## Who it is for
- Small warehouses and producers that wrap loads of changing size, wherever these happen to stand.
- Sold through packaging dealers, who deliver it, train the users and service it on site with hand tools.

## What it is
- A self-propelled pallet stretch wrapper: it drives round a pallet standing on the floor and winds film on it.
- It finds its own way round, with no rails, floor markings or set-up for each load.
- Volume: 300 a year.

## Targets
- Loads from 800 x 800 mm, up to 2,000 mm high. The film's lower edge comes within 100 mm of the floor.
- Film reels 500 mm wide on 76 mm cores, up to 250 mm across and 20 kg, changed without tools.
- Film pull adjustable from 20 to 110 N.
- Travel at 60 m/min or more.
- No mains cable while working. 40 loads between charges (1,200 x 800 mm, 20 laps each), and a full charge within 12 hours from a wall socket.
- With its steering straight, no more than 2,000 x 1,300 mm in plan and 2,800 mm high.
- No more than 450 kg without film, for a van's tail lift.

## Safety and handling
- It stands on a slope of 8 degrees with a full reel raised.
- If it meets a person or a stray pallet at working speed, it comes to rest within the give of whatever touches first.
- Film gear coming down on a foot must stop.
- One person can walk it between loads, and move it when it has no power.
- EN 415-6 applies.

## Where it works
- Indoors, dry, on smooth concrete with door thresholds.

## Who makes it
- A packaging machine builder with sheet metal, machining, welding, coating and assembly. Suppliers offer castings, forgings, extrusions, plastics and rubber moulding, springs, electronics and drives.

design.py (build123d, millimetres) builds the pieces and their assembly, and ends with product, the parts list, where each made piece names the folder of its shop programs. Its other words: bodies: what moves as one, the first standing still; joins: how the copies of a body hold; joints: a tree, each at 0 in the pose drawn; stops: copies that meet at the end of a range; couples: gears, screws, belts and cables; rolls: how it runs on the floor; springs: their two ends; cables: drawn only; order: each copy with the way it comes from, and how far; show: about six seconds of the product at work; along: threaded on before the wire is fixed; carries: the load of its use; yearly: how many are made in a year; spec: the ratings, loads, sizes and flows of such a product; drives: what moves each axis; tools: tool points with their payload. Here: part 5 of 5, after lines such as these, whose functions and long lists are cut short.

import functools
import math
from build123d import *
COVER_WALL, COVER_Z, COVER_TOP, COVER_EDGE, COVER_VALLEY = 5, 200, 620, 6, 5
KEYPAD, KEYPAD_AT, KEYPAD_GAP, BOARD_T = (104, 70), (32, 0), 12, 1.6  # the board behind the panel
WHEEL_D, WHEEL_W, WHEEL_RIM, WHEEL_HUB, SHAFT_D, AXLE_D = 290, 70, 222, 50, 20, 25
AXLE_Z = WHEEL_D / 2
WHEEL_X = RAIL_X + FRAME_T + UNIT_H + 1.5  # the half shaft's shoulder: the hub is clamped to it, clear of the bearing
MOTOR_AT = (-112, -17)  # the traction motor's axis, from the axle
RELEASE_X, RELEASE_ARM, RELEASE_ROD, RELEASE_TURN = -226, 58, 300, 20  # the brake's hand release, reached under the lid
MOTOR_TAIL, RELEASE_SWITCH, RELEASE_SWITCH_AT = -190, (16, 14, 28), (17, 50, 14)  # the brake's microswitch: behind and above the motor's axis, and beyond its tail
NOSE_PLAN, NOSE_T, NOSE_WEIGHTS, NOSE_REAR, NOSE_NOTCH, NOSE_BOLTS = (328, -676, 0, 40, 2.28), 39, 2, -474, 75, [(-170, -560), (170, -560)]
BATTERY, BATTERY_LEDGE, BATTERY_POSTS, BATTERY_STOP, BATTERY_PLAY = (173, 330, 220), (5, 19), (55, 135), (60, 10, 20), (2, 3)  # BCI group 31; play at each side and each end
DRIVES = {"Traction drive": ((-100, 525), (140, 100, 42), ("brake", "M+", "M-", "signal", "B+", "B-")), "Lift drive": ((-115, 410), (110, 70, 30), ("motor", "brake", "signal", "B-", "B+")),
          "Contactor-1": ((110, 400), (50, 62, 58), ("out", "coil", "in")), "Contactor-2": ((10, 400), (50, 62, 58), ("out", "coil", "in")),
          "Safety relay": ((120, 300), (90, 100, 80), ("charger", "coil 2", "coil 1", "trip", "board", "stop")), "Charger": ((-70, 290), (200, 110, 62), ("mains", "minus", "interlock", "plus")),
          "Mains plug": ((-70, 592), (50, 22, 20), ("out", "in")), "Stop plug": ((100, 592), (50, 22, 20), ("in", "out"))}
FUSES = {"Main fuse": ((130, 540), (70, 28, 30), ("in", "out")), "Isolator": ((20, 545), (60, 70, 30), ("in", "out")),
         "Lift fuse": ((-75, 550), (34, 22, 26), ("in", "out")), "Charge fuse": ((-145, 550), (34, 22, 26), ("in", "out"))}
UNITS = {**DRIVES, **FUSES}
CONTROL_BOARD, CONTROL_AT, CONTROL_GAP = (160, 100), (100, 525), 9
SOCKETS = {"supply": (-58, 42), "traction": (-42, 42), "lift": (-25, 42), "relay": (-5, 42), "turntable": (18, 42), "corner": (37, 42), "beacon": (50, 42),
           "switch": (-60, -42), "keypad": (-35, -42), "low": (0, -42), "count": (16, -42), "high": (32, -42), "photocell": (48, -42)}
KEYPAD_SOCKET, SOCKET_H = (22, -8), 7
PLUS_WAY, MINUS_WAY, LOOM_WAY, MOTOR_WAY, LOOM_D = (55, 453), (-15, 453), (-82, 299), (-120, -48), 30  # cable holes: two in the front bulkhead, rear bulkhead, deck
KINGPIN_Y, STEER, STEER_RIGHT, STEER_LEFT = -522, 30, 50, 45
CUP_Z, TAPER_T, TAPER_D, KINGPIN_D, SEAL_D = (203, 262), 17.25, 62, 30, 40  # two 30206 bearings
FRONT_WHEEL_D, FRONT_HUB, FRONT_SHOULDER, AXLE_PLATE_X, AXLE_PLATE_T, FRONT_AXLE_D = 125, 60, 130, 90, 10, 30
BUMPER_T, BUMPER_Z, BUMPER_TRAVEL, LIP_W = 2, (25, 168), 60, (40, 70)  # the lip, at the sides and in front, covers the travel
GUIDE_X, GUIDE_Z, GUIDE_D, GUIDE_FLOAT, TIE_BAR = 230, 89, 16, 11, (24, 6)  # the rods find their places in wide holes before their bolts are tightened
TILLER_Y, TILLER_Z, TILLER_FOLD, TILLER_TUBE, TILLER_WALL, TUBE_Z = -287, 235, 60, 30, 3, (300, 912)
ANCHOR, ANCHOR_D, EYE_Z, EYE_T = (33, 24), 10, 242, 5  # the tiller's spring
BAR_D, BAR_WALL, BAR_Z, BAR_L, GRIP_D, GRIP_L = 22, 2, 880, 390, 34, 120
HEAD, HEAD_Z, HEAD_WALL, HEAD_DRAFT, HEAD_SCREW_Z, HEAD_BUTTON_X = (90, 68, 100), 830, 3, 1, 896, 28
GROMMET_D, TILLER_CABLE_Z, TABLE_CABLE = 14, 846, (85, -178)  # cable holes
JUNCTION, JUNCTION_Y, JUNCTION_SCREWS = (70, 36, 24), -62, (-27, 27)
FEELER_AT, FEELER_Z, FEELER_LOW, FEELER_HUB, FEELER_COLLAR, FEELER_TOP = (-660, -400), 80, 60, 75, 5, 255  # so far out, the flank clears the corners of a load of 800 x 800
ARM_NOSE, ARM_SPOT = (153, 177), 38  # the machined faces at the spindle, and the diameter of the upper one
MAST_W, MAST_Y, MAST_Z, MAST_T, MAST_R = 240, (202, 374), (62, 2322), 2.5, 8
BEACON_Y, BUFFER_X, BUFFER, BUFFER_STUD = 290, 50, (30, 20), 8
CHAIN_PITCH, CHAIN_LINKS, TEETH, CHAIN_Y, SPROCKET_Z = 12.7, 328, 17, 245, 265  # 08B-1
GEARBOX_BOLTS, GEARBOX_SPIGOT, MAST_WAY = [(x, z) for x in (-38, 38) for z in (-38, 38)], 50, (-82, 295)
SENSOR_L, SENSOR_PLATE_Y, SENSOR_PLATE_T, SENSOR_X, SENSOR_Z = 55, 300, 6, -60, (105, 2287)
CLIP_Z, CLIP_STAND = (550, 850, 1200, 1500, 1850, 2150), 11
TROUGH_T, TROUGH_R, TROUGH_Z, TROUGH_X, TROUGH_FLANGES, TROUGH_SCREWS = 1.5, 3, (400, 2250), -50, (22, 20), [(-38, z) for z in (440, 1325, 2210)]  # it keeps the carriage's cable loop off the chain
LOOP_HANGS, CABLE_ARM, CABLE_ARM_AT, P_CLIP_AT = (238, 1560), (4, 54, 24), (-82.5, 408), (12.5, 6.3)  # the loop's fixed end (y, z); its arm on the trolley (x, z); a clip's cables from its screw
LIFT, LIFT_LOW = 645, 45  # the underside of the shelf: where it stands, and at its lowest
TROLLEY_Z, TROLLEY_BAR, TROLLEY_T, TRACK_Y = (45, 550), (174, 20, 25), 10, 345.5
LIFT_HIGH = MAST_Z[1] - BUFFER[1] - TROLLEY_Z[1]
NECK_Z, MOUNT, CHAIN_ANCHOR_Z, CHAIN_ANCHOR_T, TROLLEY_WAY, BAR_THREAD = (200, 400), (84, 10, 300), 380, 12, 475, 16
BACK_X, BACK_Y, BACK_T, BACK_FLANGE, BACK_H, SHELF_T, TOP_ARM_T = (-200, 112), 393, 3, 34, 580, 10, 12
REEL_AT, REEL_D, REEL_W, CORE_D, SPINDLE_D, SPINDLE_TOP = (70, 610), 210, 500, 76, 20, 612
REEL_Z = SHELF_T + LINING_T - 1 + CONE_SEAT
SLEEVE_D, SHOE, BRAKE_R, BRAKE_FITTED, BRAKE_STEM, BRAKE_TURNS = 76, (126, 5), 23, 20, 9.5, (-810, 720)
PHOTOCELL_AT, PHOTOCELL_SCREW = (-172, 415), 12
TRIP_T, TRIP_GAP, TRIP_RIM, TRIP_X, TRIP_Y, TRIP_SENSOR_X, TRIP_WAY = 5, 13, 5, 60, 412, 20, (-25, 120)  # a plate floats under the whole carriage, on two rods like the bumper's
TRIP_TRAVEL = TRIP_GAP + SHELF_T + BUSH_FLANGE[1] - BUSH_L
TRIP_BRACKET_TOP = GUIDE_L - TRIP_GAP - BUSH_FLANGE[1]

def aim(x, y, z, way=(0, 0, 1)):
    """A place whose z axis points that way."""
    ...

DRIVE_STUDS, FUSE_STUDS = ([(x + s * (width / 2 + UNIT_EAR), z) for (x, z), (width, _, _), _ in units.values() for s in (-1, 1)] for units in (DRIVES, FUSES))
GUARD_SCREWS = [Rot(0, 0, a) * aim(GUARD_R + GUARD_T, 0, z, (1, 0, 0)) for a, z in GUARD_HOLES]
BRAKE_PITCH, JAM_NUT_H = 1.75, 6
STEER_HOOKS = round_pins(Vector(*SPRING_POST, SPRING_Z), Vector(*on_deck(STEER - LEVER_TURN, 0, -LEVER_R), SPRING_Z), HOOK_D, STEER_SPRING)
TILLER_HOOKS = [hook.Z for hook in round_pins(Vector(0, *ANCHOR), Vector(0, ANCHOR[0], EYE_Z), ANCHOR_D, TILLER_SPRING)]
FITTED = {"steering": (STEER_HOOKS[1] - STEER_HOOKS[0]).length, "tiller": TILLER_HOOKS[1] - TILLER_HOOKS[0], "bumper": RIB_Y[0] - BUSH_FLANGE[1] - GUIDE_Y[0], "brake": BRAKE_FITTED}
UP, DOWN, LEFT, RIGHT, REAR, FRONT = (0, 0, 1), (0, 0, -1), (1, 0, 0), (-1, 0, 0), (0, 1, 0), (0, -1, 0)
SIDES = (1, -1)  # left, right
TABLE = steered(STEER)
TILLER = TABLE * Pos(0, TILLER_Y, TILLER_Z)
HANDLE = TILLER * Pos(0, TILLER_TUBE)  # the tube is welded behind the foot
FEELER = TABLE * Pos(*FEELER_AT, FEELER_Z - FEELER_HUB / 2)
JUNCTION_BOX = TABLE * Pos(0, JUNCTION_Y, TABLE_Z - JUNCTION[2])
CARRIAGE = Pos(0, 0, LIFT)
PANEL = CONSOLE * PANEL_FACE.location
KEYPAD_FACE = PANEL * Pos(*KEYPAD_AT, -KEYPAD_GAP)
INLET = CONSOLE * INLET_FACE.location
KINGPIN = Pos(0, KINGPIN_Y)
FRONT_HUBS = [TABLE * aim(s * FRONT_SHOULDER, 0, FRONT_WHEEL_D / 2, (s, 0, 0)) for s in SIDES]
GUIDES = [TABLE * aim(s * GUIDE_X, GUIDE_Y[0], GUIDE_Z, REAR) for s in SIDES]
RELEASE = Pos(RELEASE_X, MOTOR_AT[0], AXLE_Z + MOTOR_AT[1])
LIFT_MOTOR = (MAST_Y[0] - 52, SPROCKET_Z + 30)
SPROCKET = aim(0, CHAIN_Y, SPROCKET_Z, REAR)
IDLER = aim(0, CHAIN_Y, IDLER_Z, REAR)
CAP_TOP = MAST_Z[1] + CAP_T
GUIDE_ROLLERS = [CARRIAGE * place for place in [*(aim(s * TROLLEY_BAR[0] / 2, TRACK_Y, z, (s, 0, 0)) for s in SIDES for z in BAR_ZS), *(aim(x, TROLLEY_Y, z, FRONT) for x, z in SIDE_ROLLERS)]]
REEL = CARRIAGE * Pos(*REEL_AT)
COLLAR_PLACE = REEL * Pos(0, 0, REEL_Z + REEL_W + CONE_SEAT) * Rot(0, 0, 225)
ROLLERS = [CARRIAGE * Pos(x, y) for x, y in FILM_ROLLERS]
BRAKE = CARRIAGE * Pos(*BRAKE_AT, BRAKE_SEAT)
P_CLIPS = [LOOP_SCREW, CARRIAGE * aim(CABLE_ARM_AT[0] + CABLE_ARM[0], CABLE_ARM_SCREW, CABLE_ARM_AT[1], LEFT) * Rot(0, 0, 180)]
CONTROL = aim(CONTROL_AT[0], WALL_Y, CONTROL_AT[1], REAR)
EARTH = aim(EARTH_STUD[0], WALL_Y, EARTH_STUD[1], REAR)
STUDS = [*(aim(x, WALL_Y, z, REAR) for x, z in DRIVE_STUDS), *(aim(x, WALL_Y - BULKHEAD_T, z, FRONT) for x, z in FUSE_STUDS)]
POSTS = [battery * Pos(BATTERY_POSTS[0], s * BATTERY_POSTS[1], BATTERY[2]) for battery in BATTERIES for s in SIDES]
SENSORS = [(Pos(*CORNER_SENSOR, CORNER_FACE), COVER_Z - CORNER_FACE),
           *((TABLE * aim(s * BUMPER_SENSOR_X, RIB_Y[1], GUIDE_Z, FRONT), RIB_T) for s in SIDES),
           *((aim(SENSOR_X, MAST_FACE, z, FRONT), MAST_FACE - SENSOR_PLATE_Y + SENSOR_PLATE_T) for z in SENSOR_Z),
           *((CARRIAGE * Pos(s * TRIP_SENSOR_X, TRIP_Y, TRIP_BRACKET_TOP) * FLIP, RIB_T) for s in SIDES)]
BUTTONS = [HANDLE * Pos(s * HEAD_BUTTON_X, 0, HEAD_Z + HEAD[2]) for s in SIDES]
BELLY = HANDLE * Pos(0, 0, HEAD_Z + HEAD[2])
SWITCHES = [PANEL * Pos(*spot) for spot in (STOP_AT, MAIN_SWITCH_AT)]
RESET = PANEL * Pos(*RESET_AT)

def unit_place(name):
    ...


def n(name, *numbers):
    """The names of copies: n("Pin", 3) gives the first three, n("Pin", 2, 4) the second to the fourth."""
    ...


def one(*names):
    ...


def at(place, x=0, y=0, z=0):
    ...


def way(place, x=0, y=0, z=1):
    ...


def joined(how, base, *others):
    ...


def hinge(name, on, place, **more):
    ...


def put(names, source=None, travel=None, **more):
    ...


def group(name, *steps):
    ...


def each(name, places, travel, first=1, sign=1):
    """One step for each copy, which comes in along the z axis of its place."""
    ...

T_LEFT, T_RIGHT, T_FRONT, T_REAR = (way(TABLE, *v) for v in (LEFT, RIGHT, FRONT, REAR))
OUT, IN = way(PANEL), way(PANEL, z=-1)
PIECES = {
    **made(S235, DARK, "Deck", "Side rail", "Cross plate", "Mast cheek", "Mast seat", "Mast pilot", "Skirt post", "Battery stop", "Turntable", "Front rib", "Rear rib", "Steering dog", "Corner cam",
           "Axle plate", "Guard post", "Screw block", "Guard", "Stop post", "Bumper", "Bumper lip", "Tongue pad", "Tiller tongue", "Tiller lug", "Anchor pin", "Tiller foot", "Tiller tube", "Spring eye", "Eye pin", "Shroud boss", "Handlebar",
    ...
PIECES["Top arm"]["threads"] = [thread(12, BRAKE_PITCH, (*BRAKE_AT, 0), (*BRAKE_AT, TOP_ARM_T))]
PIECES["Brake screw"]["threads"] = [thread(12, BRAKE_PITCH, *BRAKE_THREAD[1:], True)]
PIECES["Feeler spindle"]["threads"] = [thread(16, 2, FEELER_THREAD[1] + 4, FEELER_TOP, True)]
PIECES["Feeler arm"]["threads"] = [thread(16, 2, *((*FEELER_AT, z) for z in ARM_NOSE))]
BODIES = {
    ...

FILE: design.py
    "sprocket": one("Lift shaft", "Sprocket key", "Sprocket", "Sprocket set screw"),
    "top sprocket": ["Idler sprocket-1"],
    "lift": [*one("Trolley plate", "Trolley neck", "Carriage mount", "Chain anchor", "Chain lug", "Cable arm", "Loop clip-2", "Clip screw", "Trolley grommet", "Carriage back", "Carriage grommet", "Shelf", "Top arm", "Trip bracket",
                  "Reel spindle", "Spindle bolt", "Friction lining", "Reel collar", "Thumb screw", "Brake shoe", "Brake lining", "Brake spring", "Photocell"), *n("Guide bush", 5, 8), *n("Sensor", 6, 7), *n("Sensor nut", 6, 7),
             *n("Trolley bar", 2), *n("Roller screw", 8), *n("Carriage bolt", 4), *n("Cone bearing inner", 2), *n("Roller shaft", 2), *n("Shaft screw", 2), *n("Lower spacer", 2), *n("Upper spacer", 2),
             *n("Roller bearing inner", 4), *n("Photocell screw", 2)],
    "trip plate": [*one("Trip plate", "Trip bar"), *n("Trip screw", 2), *n("Guide rod", 3, 4), *n("Guide washer", 5, 6), *n("Guide bolt", 5, 6)],
    **{f"guide roller {k}": [f"Guide roller-{k}"] for k in range(1, 9)},
    "reel": ["Film reel-1", *n("Reel cone", 2), *n("Cone bearing outer", 2)],
    "brake roller": [*one("Film tube", "Roller sleeve", "Roller plug", "Brake plug", "Brake insulator", "Brake disc"), *n("Disc screw", 3), *n("Roller bearing outer", 2)],
    "idler roller": ["Film tube-2", *n("Roller plug", 2, 3), *n("Roller bearing outer", 3, 4)],
    "brake knob": one("Brake screw", "Jam nut", "Brake knob", "Brake washer"),
}

ROLLER_ENDS = one("Roller plug", "Brake plug", *n("Roller plug", 2, 3))

JOINS = [  # welds are MIG fillets; screws in tapped steel are set with medium thread locker
    *joined("weld", "Deck", *n("Side rail", 2), *n("Cross plate", 2), *n("Mast cheek", 2), *n("Skirt post", 4), *n("Battery stop", 6), *n("Stop post", 2), "Spring post"),
    *joined("weld", "Cross plate-1", *n("Side rail", 2)), *joined("weld", "Cross plate-2", *n("Side rail", 2), *n("Mast cheek", 2)), *joined("weld", "Mast seat", *n("Mast cheek", 2), *n("Mast pilot", 2)),
    *joined("weld", "Turntable", "Kingpin", "Steering dog", "Corner cam", "Front rib", "Rear rib", *n("Axle plate", 2), *n("Guard post", 2), *n("Screw block", 6), "Tongue pad"),
    *joined("weld", "Tiller tongue", "Tongue pad", *n("Tiller lug", 2)), *joined("weld", "Front axle", *n("Axle plate", 2)), *joined("weld", "Anchor pin", *n("Tiller lug", 2)), *joined("weld", "Steering lever", "Lever pin"), *joined("weld", "Bumper", "Bumper lip"),
    *joined("weld", "Tiller foot", "Tiller tube", *n("Spring eye", 2), "Shroud boss-1", "Shroud boss-3"), *joined("weld", "Tiller tube", "Handlebar", "Shroud boss-2", "Shroud boss-4"), *joined("weld", "Eye pin", *n("Spring eye", 2)),
    *joined("weld", "Shroud", "Shroud cap"), *joined("weld", "Arm tube", "Arm foot", *n("Arm sleeve", 2)), *joined("weld", "Chain anchor", "Chain lug"),
    *joined("weld", "Mast", *n("Mast channel", 2), "Mast foot", *n("Backing bar", 2), *n("Cap block", 2), *n("Sensor plate", 2), *n("Screw block", 7, 9)),
    *joined("weld", "Trolley plate", *n("Trolley bar", 2), "Trolley neck", "Chain anchor", "Cable arm"), *joined("weld", "Trolley neck", "Carriage mount"), *joined("weld", "Carriage back", "Shelf", "Top arm", "Trip bracket"),
    *joined("press", "Kingpin housing", *n("Bearing cup", 2), *n("Kingpin seal", 2)), *joined("press", "Tiller foot", "Hinge pin", "Stop pin"), *joined("press", "Handlebar", *n("Grip", 2)),
    *joined("press", "Arm tube", *n("Tube plug", 2)), *joined("press", "Tiller tube", "Tiller grommet"), *joined("press", "Kingpin", *n("Kingpin grommet", 2)),
    *(join for k, seat in enumerate(("Front rib", "Rear rib", "Shelf", "Trip bracket")) for join in joined("press", seat, *n("Guide bush", 2 * k + 1, 2 * k + 2))),
    *([f"Stop post-{k}", f"Stop sleeve-{k}", "press"] for k in (1, 2)), *([f"Battery post-{k}", f"Post boot-{k}", "press"] for k in range(1, 5)), *joined("press", "Panel", *n("Keypad standoff", 4)),
    *joined("press", "Front bulkhead", *n("Control standoff", 4), *n("Unit stud", len(STUDS)), "Earth stud", *n("Clinch nut", 3)), *joined("press", "Rear bulkhead", *n("Clinch nut", 4, 6)),
    *([f"Reel cone-{k}", f"Cone bearing outer-{k}", "press"] for k in (1, 2)), *([plug, f"Roller bearing outer-{k}", "press"] for k, plug in enumerate(ROLLER_ENDS, 1)),
    *joined("press", "Film tube", "Roller sleeve"), *joined("glue", "Film tube-1", *ROLLER_ENDS[:2]), *joined("glue", "Film tube-2", *ROLLER_ENDS[2:]),
    *joined("glue", "Brake shoe", "Brake lining"), *joined("glue", "Shelf", "Friction lining"), *joined("glue", "Mast", *n("Cable clip", len(CLIP_Z))),
    *joined("glue", "Panel", "Overlay", "Key mat"), *([f"Rear cover-{k}", f"Brush strip-{k}", "glue"] for k in (1, 2)),
    *joined("solder", "Keypad board", "Display", *n("Key", 6)), *joined("rests", "Lid", "Cover"),
]

FEELER_DOWN = (FEELER_Z - FEELER_LOW) / 2 * 360  # from the middle of a pallet's blocks up to its boards
FEELER_UP = (ARM_NOSE[0] - FEELER_Z - FEELER_HUB / 2 - FEELER_COLLAR) / 2 * 360
JOINTS = [
    *(hinge(f"{name} wheel", "frame", aim(s * (WHEEL_X + WHEEL_W / 2), 0, AXLE_Z, LEFT)) for s, name in zip(SIDES, ("left", "right"))),
    hinge("brake release", "frame", RELEASE * aim(0, 0, 0, LEFT), range=[0, RELEASE_TURN], holds_by=one("Release lever", "Traction brake")),
    hinge("steering", "frame", KINGPIN * Pos(0, 0, CUP_Z[0]), range=[STEER - STEER_RIGHT, STEER + STEER_LEFT], holds_by="load"),
    *(hinge(f"{name} front wheel", "steering", hub * Pos(0, 0, FRONT_HUB / 2)) for hub, name in zip(FRONT_HUBS, ("left", "right"))),
    {"name": "bumper", "type": "slide", "on": "steering", "moves": "bumper", "at": at(TABLE, 0, 0, GUIDE_Z), "axis": T_REAR, "range": [0, BUMPER_TRAVEL]},
    hinge("tiller", "steering", TILLER * aim(0, 0, 0, LEFT), range=[0, TILLER_FOLD]),
    {**hinge("feeler height", "steering", FEELER), "type": "screw", "pitch": 2, "range": [-FEELER_DOWN, FEELER_UP], "after": {"feeler nut": FEELER_DOWN}, "holds_by": one("Feeler nut", "Feeler arm")},
    {**hinge("feeler nut", "feeler height", FEELER), "type": "screw", "pitch": 2, "range": [0, FEELER_DOWN]},
    hinge("feeler", "feeler height", FEELER),
    hinge("sprocket", "frame", SPROCKET),
    hinge("top sprocket", "frame", IDLER),
    {"name": "lift", "type": "slide", "on": "frame", "moves": "lift", "at": at(CARRIAGE, 0, TRACK_Y, sum(NECK_Z) / 2), "axis": UP, "range": [LIFT_LOW - LIFT, LIFT_HIGH - LIFT]},
    {"name": "trip plate", "type": "slide", "on": "lift", "moves": "trip plate", "at": at(CARRIAGE, 0, TRIP_Y, TRIP_BRACKET_TOP / 2), "axis": UP, "range": [0, TRIP_TRAVEL], "holds_by": "load"},
    *(hinge(f"guide roller {k}", "lift", place) for k, place in enumerate(GUIDE_ROLLERS, 1)),
    hinge("reel", "lift", REEL),
    hinge("brake roller", "lift", ROLLERS[0]),
    hinge("idler roller", "lift", ROLLERS[1]),
    {**hinge("brake knob", "lift", BRAKE), "type": "screw", "pitch": BRAKE_PITCH, "range": list(BRAKE_TURNS)},
]

ORDER = [
    group("chassis", put("Deck"), put(n("Cross plate", 2), DOWN, 130), put(n("Side rail", 2), DOWN, 130), put(n("Mast cheek", 2), REAR, 220), put("Mast seat", DOWN, 30), put(n("Mast pilot", 2), UP, 20),
          put([*n("Skirt post", 4), *n("Stop post", 2)], DOWN, 130), put([*n("Battery stop", 6), "Spring post-1"], UP, 30)),
    put("@chassis"),
    put(n("Stop sleeve", 2), DOWN, 30), put("Deck grommet", UP, 20),
    put("Sensor-1", UP, 70), put("Sensor nut-1", UP, 60), put("Sensor nut-8", DOWN, 20),
    group("housing", put("Kingpin housing"), put("Bearing cup-1", DOWN, 40), put("Bearing cup-2", UP, 40), put("Bearing cone-1", DOWN, 40), put("Kingpin seal-1", DOWN, 20)),
    put("@housing", DOWN, 120), put(n("Housing bolt", 4), UP, 40), *(put(weight, UP, 200) for weight in n("Nose weight", NOSE_WEIGHTS)), put(n("Nose washer", 2), UP, 10), put(n("Nose bolt", 2), UP, 100),
    put([*one("Transaxle gearcase", "Traction motor", "Traction brake", "Release lever"), *n("Half shaft", 2)], DOWN, 160), put(n("Transaxle bolt", 4), UP, 40), put("Release rod", UP, 40), put("Release nut", UP, 30), put("Release knob", UP, 20),
    *(step for k, out in ((1, LEFT), (2, RIGHT)) for step in (
        put([f"Wheel bearing housing-{k}", f"Wheel bearing ring-{k}"], out, 110), put(n("Wheel bearing nut", 2 * k - 1, 2 * k), DOWN, 100),
        put(n("Wheel bearing bolt", 2 * k - 1, 2 * k), out, 50), put(f"Wheel key-{k}", REAR, 12),
        put([f"Wheel centre-{k}", f"Rear tyre-{k}"], out, 90), put(f"Wheel washer-{k}", out, 30), put(f"Wheel nut-{k}", out, 30))),
    group("steering",
          group("yoke", put("Turntable"), put("Kingpin", UP, 30), put(one("Steering dog", "Corner cam"), UP, 20), put("Front axle", DOWN, 60), put("Axle plate-1", T_LEFT, 110), put("Axle plate-2", T_RIGHT, 110),
                put([*n("Guard post", 2), *n("Screw block", 6), *one("Front rib", "Rear rib")], DOWN, 30), put("Tongue pad", UP, 20), put("Tiller tongue", UP, 20), put(n("Tiller lug", 2), UP, 20), put("Anchor pin", T_LEFT, 60)),
          put("@yoke"), put("Turntable grommet", UP, 35), put("Kingpin grommet-1", path=[[0, 0, -25], way(TABLE, 0, 45, 0), [0, 0, -120]]), put("Junction box", DOWN, 130), put(n("Junction screw", 2), DOWN, 130),
          *(step for k, out in ((1, T_LEFT), (2, T_RIGHT)) for step in (
              put([f"{piece}-{k}" for piece in ("Front wheel", "Front tread", "Front wheel bearings")], out, 70), put(f"End washer-{k}", out, 10), put(f"End lock washer-{k}", out, 10), put(f"End bolt-{k}", out, 30))),
          put(n("Guide bush", 2), T_FRONT, 20), put(n("Guide bush", 3, 4), T_REAR, 20), put(n("Sensor", 2, 3), T_REAR, 70), put(n("Sensor nut", 2, 3), T_FRONT, 50),
          group("arm", put("Arm tube"), put(n("Arm sleeve", 2), UP, 60), put("Arm foot", DOWN, 20)), put("Arm pad", UP, 20), put("@arm", UP, 20), put(n("Lock washer", 2), DOWN, 20), put(n("Arm bolt", 2), DOWN, 60),
          put(n("Guide rod", 2), T_FRONT, 220), put("Bumper bar", T_REAR, 20), put(n("Guide washer", 3, 4), T_REAR, 10), put(n("Guide bolt", 3, 4), T_REAR, 30),
          put("Guard", DOWN, 130), *each("Guard screw", [TABLE * place for place in GUARD_SCREWS], 20),
          put(n("Bumper spring", 2), T_FRONT, 130), put(n("Bumper bracket", 2), T_FRONT, 100), put(n("Guide washer", 2), T_FRONT, 10), put(n("Guide bolt", 2), T_FRONT, 30),
          group("hood", put("Bumper"), put("Bumper lip", UP, 10)), put("@hood", T_FRONT, 340), put(n("Bumper screw", 2), T_LEFT, 20), put(n("Bumper screw", 3, 4), T_RIGHT, 20),
          put("Tube plug-1", T_FRONT, 20), put("Tube plug-2", T_REAR, 20), group("cast arm", put("Feeler arm"), put(n("Arm stud", 2), DOWN, 30)), put("@cast arm", UP, 100), put(n("Arm nut", 2), DOWN, 40),
          group("feeler", put("Feeler spindle"), put(one("Feeler rim", "Feeler tyre", "Feeler bearings"), DOWN, 90),
                put("End washer-3", DOWN, 10), put("End lock washer-3", DOWN, 10), put("End bolt-3", DOWN, 30)),
          put("@feeler", DOWN, 170), put("Feeler nut", UP, 150),
          group("tiller", put("Tiller foot"), put("Tiller tube", T_REAR, 10), put(n("Spring eye", 2), T_REAR, 10), put("Eye pin", T_LEFT, 30),
                put("Handlebar", T_LEFT, 220), put(n("Shroud boss", 2), T_LEFT, 10), put(n("Shroud boss", 3, 4), T_RIGHT, 10)),
          put("@tiller", UP, 80), put(one("Hinge pin", "Stop pin"), T_LEFT, 60), put("Tiller spring", T_REAR, 40), put("Tube grommet", T_LEFT, 15), put("Tiller grommet", path=[[0, 0, -18], way(TABLE, 0, 40, 0)]),
          group("head", put("Tiller head"), put(n("Drive button", 2), UP, 40), put("Belly button", UP, 40), put(n("Drive button nut", 3), DOWN, 110)),
          put("@head", UP, 100), put("Head screw", T_REAR, 60), put("Grip-1", T_LEFT, 110), put("Grip-2", T_RIGHT, 110)),
    put("@steering", DOWN, 200),
    put("Bearing cone-2", UP, 90), put("Kingpin spacer", UP, 70), put("Kingpin seal-2", UP, 70),
    group("lever", put("Steering lever"), put("Lever pin", UP, 20)), put("@lever", UP, 60), put("Kingpin washer", UP, 40), put("Kingpin nut", UP, 40), put("Kingpin grommet-2", UP, 15), put("Steering spring", FRONT, 80),
    group("mast",
          group("column", put("Mast"), put([*n("Backing bar", 2), *n("Cap block", 2), *n("Sensor plate", 2), *n("Screw block", 7, 9)], REAR, 180), put("Mast foot", DOWN, 20), put(n("Mast channel", 2), REAR, 80)),
          put("@column"), put(n("Buffer", 2), UP, 30), put("Mast grommet", FRONT, 10), put(n("Cable clip", len(CLIP_Z)), path=[[0, 30, 0], [-MAST_WAY[0], 0, 0], [0, 160, 0]]),
          put("Sensor-4", FRONT, 45), put("Sensor nut-4", FRONT, 25),
          group("trough", put("Cable trough"), put("Loop clip-1", RIGHT, 10), put("Loop screw", RIGHT, 20), put("Loop nut", LEFT, 20)),
          put("@trough", path=[[25, 0, 0], [0, 170, 0]]), put(n("Trough screw", 3), REAR, 20),
          put(one("Lift gearbox", "Lift motor", "Lift brake", "Lift shaft"), FRONT, 70), put(n("Gearbox screw", 4), REAR, 30), put("Sprocket key", LEFT, 12),
          group("sprocket", put("Sprocket"), put("Sprocket set screw", DOWN, 30)), put("@sprocket", REAR, 36),
          group("trolley", group("trolley frame", put("Trolley plate"), put([*n("Trolley bar", 2), *one("Chain anchor", "Cable arm")], FRONT, 20), put("Chain lug", DOWN, 20), put("Trolley neck", REAR, 20), put("Carriage mount", REAR, 20)),
                put("@trolley frame"), put("Trolley grommet", REAR, 20), put("Loop clip-2", LEFT, 10), put("Clip screw", LEFT, 20), *each("Guide roller", GUIDE_ROLLERS, 20), *each("Roller screw", GUIDE_ROLLERS, 40)),
          put("@trolley", UP, 1700), put("Sensor-5", FRONT, 45), put("Sensor nut-5", FRONT, 25),
          group("cap", group("idler", put("Tensioner"), put(one("Idler sprocket", "Idler ring"), FRONT, 60), put("Idler bolt", FRONT, 70), put("Idler nut", REAR, 30)),
                put("Mast cap"), put(one("Beacon base", "Beacon lens", "Beacon cap"), UP, 30), put("Beacon nut", DOWN, 30), put(n("Tension screw", 2), UP, 40), put("@idler", DOWN, 30), put(n("Buffer", 3, 4), DOWN, 30)),
          put("@cap", UP, 130), put(n("Cap screw", 4), UP, 30), put("Chain", in_place="threaded"), put("Tension set screw", UP, 40), put("Tension nut", UP, 20),
          *(step for k, out in ((1, LEFT), (2, RIGHT)) for step in (group(f"rear cover {k}", put(f"Rear cover-{k}"), put(f"Brush strip-{k}", REAR, 10)), put(f"@rear cover {k}", out, 130))),
          put(n("Rear cover screw", 12), REAR, 20)),
    put("@mast", UP, 460), put(n("Mast shim", 2), REAR, 170), put(n("Lock washer", 3, 5), LEFT, 10), put(n("Lock washer", 6, 8), RIGHT, 10), put(n("Mast bolt", 3), LEFT, 40), put(n("Mast bolt", 4, 6), RIGHT, 40),
    group("carriage frame", put("Carriage back"), put("Shelf", DOWN, 20), put("Top arm", UP, 20), put("Trip bracket", REAR, 20)), put("@carriage frame", REAR, 40), put(n("Carriage bolt", 4), REAR, 30),
    put("Carriage grommet", REAR, 15), put(n("Guide bush", 5, 8), UP, 20), put(n("Sensor", 6, 7), UP, 70), put(n("Sensor nut", 6, 7), DOWN, 50),
    put(n("Guide rod", 3, 4), DOWN, 340), put("Trip bar", UP, 10), put(n("Guide washer", 5, 6), UP, 10), put(n("Guide bolt", 5, 6), UP, 30),
    *(step for k in (1, 2) for step in (
        group(f"roller {k}", put(f"Film tube-{k}"), *([put("Roller sleeve", UP, 520)] if k == 1 else []), put(ROLLER_ENDS[2 * k - 2], DOWN, 30), put(ROLLER_ENDS[2 * k - 1], UP, 30),
              put([f"Roller bearing outer-{2 * k - 1}", f"Roller bearing inner-{2 * k - 1}"], DOWN, 20), put([f"Roller bearing outer-{2 * k}", f"Roller bearing inner-{2 * k}"], UP, 20),
              put(f"Lower spacer-{k}", DOWN, 20), put(f"Upper spacer-{k}", UP, 60),
              *([put("Brake insulator", UP, 60), put("Brake disc", UP, 60), put(n("Disc screw", 3), UP, 60),
                 group("shoe", put("Brake shoe"), put("Brake lining", DOWN, 10)), put("@shoe", UP, 60), put("Brake spring", UP, 10), put("Brake washer", UP, 10)] if k == 1 else [])),
        put(f"@roller {k}", REAR, 280), put(f"Roller shaft-{k}", UP, 600), put(f"Shaft screw-{k}", DOWN, 40))),
    put("Brake screw", UP, 60), put("Jam nut", UP, 30), put("Brake knob", UP, 30), put("Photocell", UP, 20), put(n("Photocell screw", 2), UP, 50),
    put("Reel spindle", UP, 20), put("Spindle bolt", DOWN, 40), put("Friction lining", UP, 620), put("Trip plate", DOWN, 20), put(n("Trip screw", 2), DOWN, 30),
    *(group(f"cone {k}", put(f"Reel cone-{k}"), put([f"Cone bearing outer-{k}", f"Cone bearing inner-{k}"], source, 20)) for k, source in ((1, DOWN), (2, UP))),
    put("@cone 1", UP, 620),
    group("electrics", put("Front bulkhead"), put([*n("Control standoff", 4), *n("Unit stud", len(DRIVE_STUDS)), "Earth stud-1"], FRONT, 20), put(n("Unit stud", len(DRIVE_STUDS) + 1, len(STUDS)), REAR, 20),
          put(n("Clinch nut", 3), DOWN, 20), put(n("Bulkhead grommet", 2), REAR, 20), put(one(*DRIVES, "Control board"), REAR, 100), put([*n("Unit nut", len(DRIVE_STUDS)), "Earth nut-1", *n("Board screw", 4)], REAR, 100),
          put(one(*FUSES), FRONT, 40), put(n("Unit nut", len(DRIVE_STUDS) + 1, len(STUDS)), FRONT, 40)),
    group("rear wall", put("Rear bulkhead"), put(n("Clinch nut", 4, 6), DOWN, 20), put("Bulkhead grommet-3", REAR, 20)),
    put("@electrics", UP, 60), put("@rear wall", UP, 60), put(n("Bulkhead screw", 3), path=[[0, 0, 50], [0, -60, 0], [0, 0, 400]]), put(n("Bulkhead screw", 4, 6), UP, 30), put("Clamp rod", UP, 20),
    put("Left skirt", LEFT, 30), put("Right skirt", RIGHT, 30), put(n("Skirt washer", 4), LEFT, 10), put(n("Skirt washer", 5, 8), RIGHT, 10), put(n("Skirt screw", 4), LEFT, 20), put(n("Skirt screw", 5, 8), RIGHT, 20),
    put("Cover", UP, 450), put(n("Cover washer", 4), UP, 10), put(n("Cover screw", 4), UP, 20), put(n("Console spacer", 2), UP, 10),
    group("shroud", put("Shroud"), put("Shroud cap", UP, 10)), put("@shroud", T_FRONT, 130), put(n("Shroud screw", 2), T_LEFT, 20), put(n("Shroud screw", 3, 4), T_RIGHT, 20),
    group("console",
          group("panel", put("Panel"), put(n("Keypad standoff", 4), OUT, 20), put("Overlay", OUT, 10), put("Key mat", IN, 25), put("Reset button", OUT, 40), put("Reset nut", IN, 40),
                group("keypad", put("Keypad board"), put(["Display-1", *n("Key", 6)], OUT, 20)), put("@keypad", IN, 30), put(n("Board screw", 5, 8), IN, 20),
                put(one("Emergency stop", "Main switch"), OUT, 60), put(n("Switch nut", 2), IN, 50)),
          put("Console"), put("Mains inlet", way(INLET), 50), put("Inlet nut", way(INLET, z=-1), 40), put("@panel", OUT, 60), put(n("Panel screw", 4), OUT, 20),
          put(n("Panel nut", 2), path=[way(PANEL, z=-12), [0, 0, -220]]),
          *(put(f"Panel nut-{k}", path=[way(PANEL, z=-12), [0, aside, 0], [0, 0, -220]]) for k, aside in ((3, -30), (4, 45)))),
    put("@console", UP, 60), put(n("Cover washer", 5, 6), UP, 60), put(n("Console screw", 2), UP, 70),
    *(put([f"Battery case-{k}", *n("Battery post", 2 * k - 1, 2 * k)], UP, 430) for k in (1, 2)),
    put("Battery clamp", UP, 200), put("Clamp washer", UP, 30), put("Clamp nut", UP, 30), put(n("Post boot", 4), UP, 30), put("Lid", UP, 40),
    put("Film reel", UP, 620), put("@cone 2", UP, 170), put("Reel collar", UP, 80), put("Thumb screw", way(COLLAR_PLACE, 1, 0, 0), 20),
]


def cable(d, finish, *corners):
    """A cable along these corners, rounded to four diameters. A corner is a point on the frame, or (body, point)."""
    bodies, points = zip(*((c[0], Vector(c[1])) if isinstance(c[0], str) else ("frame", Vector(c)) for c in corners))
    legs = [b - a for a, b in zip(points, points[1:])]
    ways = [leg.normalized() for leg in legs]
    through = [(bodies[0], points[0], ways[0])]
    for k in range(1, len(legs)):
        cut = 4 * d * math.tan(math.radians(ways[k - 1].get_angle(ways[k])) / 2)
        cut = max(min(cut, *(legs[i].length * (0.9 if i in (0, len(legs) - 1) else 0.48) for i in (k - 1, k))), 1)
        through += [(bodies[k], points[k] - ways[k - 1] * cut, ways[k - 1]), (bodies[k], points[k] + ways[k] * cut, ways[k])]
    through.append((bodies[-1], points[-1], ways[-1]))
    return {"d": d, "finish": finish, "through": [[body, [round(v, 2) for v in p], [round(v, 3) for v in w]] for body, p, w in through]}


def lead(point, y):
    """A lead leaves the bulkhead's electrics square to it, as far as y."""
    return [point, [point[0], y, point[2]]]


def terminal(name, label, y):
    _, (width, height, depth), labels = UNITS[name]
    return lead(at(unit_place(name), (labels.index(label) - (len(labels) - 1) / 2) * width / (len(labels) + 0.5), height * 3 / 8, depth * 0.65 + 6), y)


def socket(name, y):
    return lead(at(CONTROL, *SOCKETS[name], CONTROL_GAP + BOARD_T + SOCKET_H), y)


def patch(d, finish, a, b):
    return cable(d, finish, *a, *b[::-1])


def link(d, finish, y, a, b):
    """A lead between two terminals, each given as (unit, label)."""
    return patch(d, finish, terminal(*a, y), terminal(*b, y))


def fused(d, fuse, front, spot, unit, rear):
    """A plus lead from a terminal on the batteries' side through the bulkhead, at this spot in its grommet, to a terminal behind it."""
    x, z = PLUS_WAY[0] + spot[0], PLUS_WAY[1] + spot[1]
    return cable(d, RED, *terminal(*fuse, front), (x, front, z), (x, rear, z), *terminal(*unit, rear)[::-1])


def on(body, place, *points):
    return [(body, at(place, *p)) for p in points]


def up_mast(k, z=None):
    """Through the rear bulkhead, the cover's notch and the mast's grommet, then up through the clips as far as z; five cables lie side by side."""
    dx, dz = 3.1 * math.cos(k * math.tau / 5), 3.1 * math.sin(k * math.tau / 5)
    x, y = MAST_WAY[0] + dx, MAST_Y[0] + MAST_T + CLIP_STAND - dz
    return [(x, 70, MAST_WAY[1] + dz), (x, y + 10, MAST_WAY[1] + dz), *([(x, y + 10, 400), (x, y, 480), (x, y, z)] if z else [])]


def to_carriage(k, s):
    """From the clip on the trough in a hanging loop to the clip on the trolley, and out through the brushes; two cables lie side by side."""
    (x0, y0, top), (x1, y1, _) = (at(clip, P_CLIP_AT[0], 0, P_CLIP_AT[1]) for clip in P_CLIPS)
    y0, y1, z = y0 - s, y1 + s, CABLE_ARM_AT[1] + 28 - s
    return [*up_mast(k, top + 50), (x0, y0, top + 50), (x0, y0, LOOP_BOTTOM), *on("lift", Location(), (x1, y1, LOOP_BOTTOM)),
            *on("lift", CARRIAGE, (x1, y1, z - 15), (x1 - 5, y1, z), (x1 - 5, y1 + 23, z), (s, y1 + 23, z), (s, y1 + 23, TROLLEY_WAY), (s, 387, TROLLEY_WAY))]


def sensor_lead(k, reach, body="frame"):
    return on(body, SENSORS[k][0], (0, 0, SENSOR_L + reach), (0, 0, SENSOR_L))


def post(k, z=COVER_Z + BATTERY[2] + 65):
    """Posts 0 and 2 are the plus poles."""
    return [at(POSTS[k], z=20), [*at(POSTS[k])[:2], z]]


RED, BLUE, GREY, SHEATH = "red rubber", "blue rubber", "light grey rubber", "black rubber"
MOTOR_Y, MOTOR_Z = MOTOR_AT[0], AXLE_Z + MOTOR_AT[1]
MINUS, MAIN_IN = ("Traction drive", "B-"), terminal("Main fuse", "in", 0)[0]
LOOP_BOTTOM = 700  # the loop is long enough for the carriage at its lowest
CABLES = [
    # power
    cable(7, RED, *post(0, MAIN_IN[2]), MAIN_IN),
    cable(7, SHEATH, *post(1), *post(2)[::-1]),
    cable(7, SHEATH, *post(3), (MINUS_WAY[0], -150, MINUS_WAY[1]), (MINUS_WAY[0], 0, MINUS_WAY[1]), *terminal(*MINUS, 0)[::-1]),
    link(7, RED, -145, ("Main fuse", "out"), ("Isolator", "in")),
    fused(7, ("Isolator", "out"), -160, (4, 0), ("Contactor-1", "in"), 15),
    link(7, RED, 0, ("Contactor-1", "out"), ("Contactor-2", "in")),
    link(7, RED, 20, ("Contactor-2", "out"), ("Traction drive", "B+")),
    *(cable(7, colour, *terminal("Traction drive", label, 30), (x, 30, 230), (x, MOTOR_WAY[1] + 4, 230), (x, MOTOR_WAY[1] + 4, 164), (x, MOTOR_Y + 44, MOTOR_Z + 19.5))
      for label, colour, x in (("M+", RED, MOTOR_WAY[0] - 4.5), ("M-", BLUE, MOTOR_WAY[0] + 4.5))),
    cable(4, SHEATH, *terminal("Traction drive", "brake", -12), (-185, -12, 440), (-185, 0, 240), (MOTOR_WAY[0] - 4, MOTOR_WAY[1] - 6, 225), (MOTOR_WAY[0] - 4, MOTOR_WAY[1] - 6, 172), (-211, -64, 172), (-211, MOTOR_Y + 31, MOTOR_Z + 31.3)),
    fused(4, ("Lift fuse", "in"), -136, (-3, 5), ("Contactor-2", "out"), -8),
    fused(4, ("Lift fuse", "out"), -142, (-5, 0), ("Lift drive", "B+"), 8),
    link(4, SHEATH, -20, MINUS, ("Lift drive", "B-")),
    cable(7, SHEATH, *terminal("Lift drive", "motor", 50), (LOOM_WAY[0], 50, LOOM_WAY[1] + 7), (LOOM_WAY[0], 150, LOOM_WAY[1] + 7), (LOOM_WAY[0], 150, 385), (120, 150, 385), (120, LIFT_MOTOR[0], LIFT_MOTOR[1] + 35)),
    cable(3.5, SHEATH, *terminal("Lift drive", "brake", 58), (LOOM_WAY[0] - 8, 58, LOOM_WAY[1]), (LOOM_WAY[0] - 8, 138, LOOM_WAY[1]), (LOOM_WAY[0] - 8, 138, 375), (210, 138, 375), (210, LIFT_MOTOR[0], LIFT_MOTOR[1] + 28)),
    link(4, RED, -150, ("Isolator", "out"), ("Charge fuse", "in")),
    fused(4, ("Charge fuse", "out"), -130, (-3, -5), ("Charger", "plus"), 40),
    link(4, SHEATH, 8, ("Charger", "minus"), MINUS),
    cable(7, SHEATH, at(INLET, z=-32), at(INLET, z=-85), (70, 20, 640), (55, 20, 585), *terminal("Mains plug", "in", 5)[::-1]),
    link(7, SHEATH, 45, ("Mains plug", "out"), ("Charger", "mains")),
    patch(3, "green rubber", terminal("Mains plug", "out", -30), lead(at(EARTH, z=12), -30)),  # the earth wire
    # control
    patch(4, RED, terminal("Charger", "plus", 22), socket("supply", 22)),
    patch(4, SHEATH, terminal(*MINUS, -28), socket("supply", -28)),
    patch(4, GREY, socket("traction", -15), terminal("Traction drive", "signal", -15)),
    patch(4, GREY, socket("lift", -8), terminal("Lift drive", "signal", -8)),
    patch(5, GREY, socket("relay", 15), terminal("Safety relay", "board", 15)),
    *(link(4, GREY, 20 + 5 * k, ("Safety relay", f"coil {k}"), (f"Contactor-{k}", "coil")) for k in (1, 2)),
    link(4, GREY, 12, ("Safety relay", "charger"), ("Charger", "interlock")),
    cable(3.5, GREY, *terminal("Safety relay", "charger", 25), (50, 25, 220), (50, MOTOR_WAY[1] - 6, 220), *((MOTOR_WAY[0] + 4, MOTOR_WAY[1] - 6, z) for z in (220, 172)),
          *((x, MOTOR_Y + RELEASE_SWITCH_AT[0], MOTOR_Z + RELEASE_SWITCH_AT[1] + 3) for x in (MOTOR_TAIL + 30, MOTOR_TAIL - RELEASE_SWITCH_AT[2]))),  # the brake release's switch
    cable(5, GREY, at(SWITCHES[0], z=-43.5), at(SWITCHES[0], z=-70), (125, 65, 640), (125, 65, 590), *terminal("Stop plug", "in", -25)[::-1]),
    cable(4, GREY, at(RESET, z=-24.5), at(RESET, z=-60), (115, 72, 640), (115, 72, 590), *terminal("Stop plug", "in", -35)[::-1]),
    link(5, GREY, 65, ("Stop plug", "out"), ("Safety relay", "stop")),
    cable(5, GREY, at(SWITCHES[1], z=-41.5), at(SWITCHES[1], z=-68), (110, 5, 640), (110, 5, 600), *socket("switch", 5)[::-1]),
    cable(6, GREY, at(KEYPAD_FACE, *KEYPAD_SOCKET, -BOARD_T - SOCKET_H), at(KEYPAD_FACE, *KEYPAD_SOCKET, -60), (100, 45, 640), *socket("keypad", 45)[::-1]),
    cable(3.5, GREY, *socket("count", 35), (LOOM_WAY[0] + 8, 60, LOOM_WAY[1]), (LOOM_WAY[0] + 8, 130, LOOM_WAY[1]), (LOOM_WAY[0] + 8, 130, 365), (254, 130, 365), (254, *LIFT_MOTOR), (224, *LIFT_MOTOR)),
    cable(4, GREY, *socket("corner", -20), (210, -20, 420), (210, -130, 350), (225, -280, 280), *sensor_lead(0, 45)),
    # through the kingpin to the bumper and the tiller
    cable(7, GREY, *socket("turntable", -10), (218, -10, 440), (218, -130, 370), (257, -260, 280), (257, -440, 280), (215, -500, 330), (110, -495, 361), (32, -488, 361), (0, KINGPIN_Y, 361),
          *on("steering", TABLE, (0, 0, 100)), *on("steering", JUNCTION_BOX, (0, 6, -32), (0, 6, 0))),
    *(cable(4, GREY, *on("steering", JUNCTION_BOX, (s * JUNCTION[0] / 2, 0, 12), (s * 60, 0, 12)), *on("steering", TABLE, (s * 60, -20, 110)), *sensor_lead(k, 25, "steering")) for k, s in enumerate(SIDES, 1)),
    cable(5, GREY, *on("steering", JUNCTION_BOX, (12, -10, 0), (12, -10, -22)), *on("steering", TABLE, (*TABLE_CABLE, 110), (*TABLE_CABLE, 180), (78, TILLER_Y + 30, 180), (29, TILLER_Y + 22, 215)),
          *on("tiller", HANDLE, (29, -18, 70), (25, 0, 200), (25, 0, 258), (0, 0, 284), (0, 0, TUBE_Z[0] + 60),
              (-5, 0, TILLER_CABLE_Z - 80), (-5, 0, TILLER_CABLE_Z - 1), (34, 0, TILLER_CABLE_Z + 3), (HEAD_BUTTON_X, 22, BAR_Z), (HEAD_BUTTON_X, 6.5, BAR_Z + 28))),
    *(cable(3, GREY, *on("tiller", button, (-s * 8, 0, -11)), *on("tiller", BELLY, (s * 8, 0, -11))) for s, button in zip(SIDES, BUTTONS)),
    # the mast
    cable(3.5, GREY, *socket("low", 30), *up_mast(4), (SENSOR_X, 250, SENSOR_Z[0] + 60), *sensor_lead(3, 30)),
    cable(3.5, GREY, *socket("high", 40), *up_mast(2, SENSOR_Z[1] - 60), *sensor_lead(4, 30)),
    cable(3.5, GREY, *socket("beacon", 45), *up_mast(1, SENSOR_Z[1] - 90), (-85, BEACON_Y - 4, TROUGH_Z[1] + 13), (0, BEACON_Y, TROUGH_Z[1] + 13), (0, BEACON_Y, CAP_TOP + 60)),
    cable(3.5, GREY, *socket("photocell", 50), *to_carriage(0, 2), *on("lift", CARRIAGE, (2, 387, BACK_H + TOP_ARM_T + 14), (-130, 390, BACK_H + TOP_ARM_T + 14),
          *((PHOTOCELL_AT[0] + x, PHOTOCELL_AT[1], BACK_H + TOP_ARM_T + 14) for x in (40, 20)))),
    cable(3.5, GREY, *terminal("Safety relay", "trip", 55), *to_carriage(3, -2),
          *on("lift", CARRIAGE, (-60, 387, TROLLEY_WAY), (-60, 384, TRIP_WAY[1]), (TRIP_WAY[0], 384, TRIP_WAY[1]), (TRIP_WAY[0], TRIP_Y, TRIP_WAY[1])), *sensor_lead(6, 40, "lift")),
    patch(3.5, GREY, sensor_lead(6, 25, "lift")[::-1], sensor_lead(5, 25, "lift")[::-1]),
]

WHEEL_SPEED = round(67000 / 60 / (math.pi * WHEEL_D) * 360)  # 67 m/min
product = {
    "name": "Self-propelled pallet stretch wrapper",
    "yearly": 300,
    "pieces": PIECES,
    "bodies": BODIES,
    "joins": JOINS,
    "joints": JOINTS,
    "stops": [
        {"joint": "steering", "at": STEER - STEER_RIGHT, "between": one("Steering dog", "Stop sleeve-1")}, {"joint": "steering", "at": STEER + STEER_LEFT, "between": one("Steering dog", "Stop sleeve-2")},
        {"joint": "bumper", "at": 0, "between": one("Bumper bar", "Guide bush-3")}, {"joint": "bumper", "at": BUMPER_TRAVEL, "between": one("Bumper", "Turntable")},
        {"joint": "tiller", "at": 0, "between": one("Stop pin", "Tiller lug")}, {"joint": "tiller", "at": TILLER_FOLD, "between": one("Stop pin", "Tiller lug")},
        {"joint": "lift", "at": LIFT_LOW - LIFT, "between": one("Trolley bar-1", "Buffer-1")}, {"joint": "lift", "at": LIFT_HIGH - LIFT, "between": one("Trolley bar-2", "Buffer-3")},
        {"joint": "trip plate", "at": 0, "between": one("Trip bar", "Guide bush-7")}, {"joint": "trip plate", "at": TRIP_TRAVEL, "between": one("Trip plate", "Guide bush-5")},
        {"joint": "feeler nut", "at": 0, "between": one("Feeler nut", "Feeler arm")}, {"joint": "feeler height", "at": FEELER_UP, "between": one("Feeler spindle", "Feeler arm")},
        {"joint": "brake knob", "at": BRAKE_TURNS[0], "between": one("Jam nut", "Top arm")},
    ],
    "couples": [
        {"follows": "sprocket", "drive": "lift", "ratio": -360 / (TEETH * CHAIN_PITCH), "between": one("Sprocket", "Chain lug"), "belt": "Chain-1"},  # the sprocket drives, and the chain runs with the lug
        {"follows": "top sprocket", "drive": "sprocket", "ratio": 1, "between": one("Idler sprocket", "Sprocket"), "belt": "Chain-1"},
    ],
    "springs": [
        {"copy": "Steering spring-1", "from": ["frame", list(STEER_HOOKS[0])], "to": ["steering", list(STEER_HOOKS[1])]},
        {"copy": "Tiller spring-1", "from": ["steering", at(TILLER, 0, ANCHOR[0], TILLER_HOOKS[0])], "to": ["tiller", at(TILLER, 0, ANCHOR[0], TILLER_HOOKS[1])]},
        *({"copy": f"Bumper spring-{k}", "from": ["steering", at(guide, z=FITTED["bumper"])], "to": ["bumper", at(guide)]} for k, guide in enumerate(GUIDES, 1)),
        {"copy": "Brake spring-1", "from": ["lift", at(BRAKE)], "to": ["brake knob", at(BRAKE, z=BRAKE_FITTED)]},
    ],
    "drives": [  # 400 W at 74 rpm through gears of 80% give 20 N m at each wheel; 25 N m at the sprocket give 700 N
        *({"joint": f"{name} wheel", "by": one("Transaxle gearcase", f"Half shaft-{k}"), "rated": 20, "peak": 42, "speed": WHEEL_SPEED, "brake": True, "with": f"{other} wheel"}
          for k, (name, other) in enumerate((("left", "right"), ("right", "left")), 1)),
        {"joint": "lift", "by": one("Lift gearbox", "Lift shaft"), "rated": 700, "peak": 1400, "speed": 83, "brake": True},
    ],
    "tools": [{"on": "Reel spindle-1", "at": at(REEL, z=REEL_Z + REEL_W / 2), "payload_kg": 20}],
    "rolls": {"along": FRONT, "wheels": [["left wheel", "Rear tyre-1"], ["right wheel", "Rear tyre-2"]]},  # the front wheels roll on the floor too, in the steered direction

    # 24 V rail: two 12 V 110 Ah batteries in series; the 60 A main fuse 130 mm from the plus post, then the isolator; 10 mm2 leads, plus and minus through grommets of their own.
    # Mains, 100 to 240 V: fused inlet, a keyed plug, 3 x 1 mm2 to the charger, and an earth wire to the bulkhead's own stud. The charger gives 13 A through the 25 A fuse on 2.5 mm2.
    # Switched 24 V: through two 80 A contactors in series to the traction drive (50 A: motor on 10 mm2, brake 0.8 A on 2 x 0.75), and through the 20 A fuse to the lift drive (15 A: motor on 2 x 2.5, brake 0.5 A on 2 x 0.5).
    # The traction drive starts on a ramp of 0.4 m/s2 and limits its current to 26 A, 25 N m at each wheel, while wrapping; its peak is for thresholds, with the tiller.
    # Control 24 V, from the 25 A fuse, then a 2 A fuse on the board and the main switch: safety relay, sensors, beacon (3 W, transistor output), and the board's 5 V 0.5 A for processor, display and keys.
    # The safety relay drops both contactors and the drives' enable, so that both brakes close, when the stop button or the tiller's belly button opens, either sensor of the bumper or of the trip plate
    # loses sight of its bar, the charger is plugged in, or the brake's hand release is pulled (its switch and the charger's contact lie in series). It watches both mirror contacts, and stays off until the reset button is pressed and let go.
    # While only bumper, belly button or trip plate are pressed, reset and the tiller's back button held together close it again, and the robot creeps off or raises the carriage. The release knob frees the wheels with no power, and nothing drives until it is put back.
    # Inputs of the control board: battery voltage, corner sensor, low and high sensors of the mast, the lift motor's encoder, two drive buttons (these, the belly button and the bumper by the 8-core cable in the kingpin).
    "cables": CABLES,
    "order": ORDER,
    "show": [
        {"move": {"steering": STEER, "lift": LIFT_LOW - LIFT + 20}, "seconds": 1.5},
        {"move": {"roll": 1200, "lift": LIFT_HIGH - LIFT - 20, "reel": 720, "brake roller": -1990, "idler roller": 2520, "feeler": 530, "left front wheel": 1100, "right front wheel": -1100}, "seconds": 3, "steady": True},
        {"move": {"steering": STEER - STEER_RIGHT, "lift": 0, "tiller": 45}, "seconds": 1.5},
    ],
    "carries": [{"on": ["Reel cone-1"], "newtons": 200}],
    "spec": {
        "grams": 350000,
        "volts": 24, "watts": 550,
        "work": [{"drive": "lift", "by": "motor", "out": "lift", "travel": LIFT_HIGH - LIFT_LOW, "newtons": 200, "rated": 700}],
        "loads": [{"on": "Film tube-2", "newtons": 120, "way": RIGHT}, {"on": "Feeler rim-1", "newtons": 150, "way": T_LEFT}],  # the film's pull, and the load against the feeler
    },
}
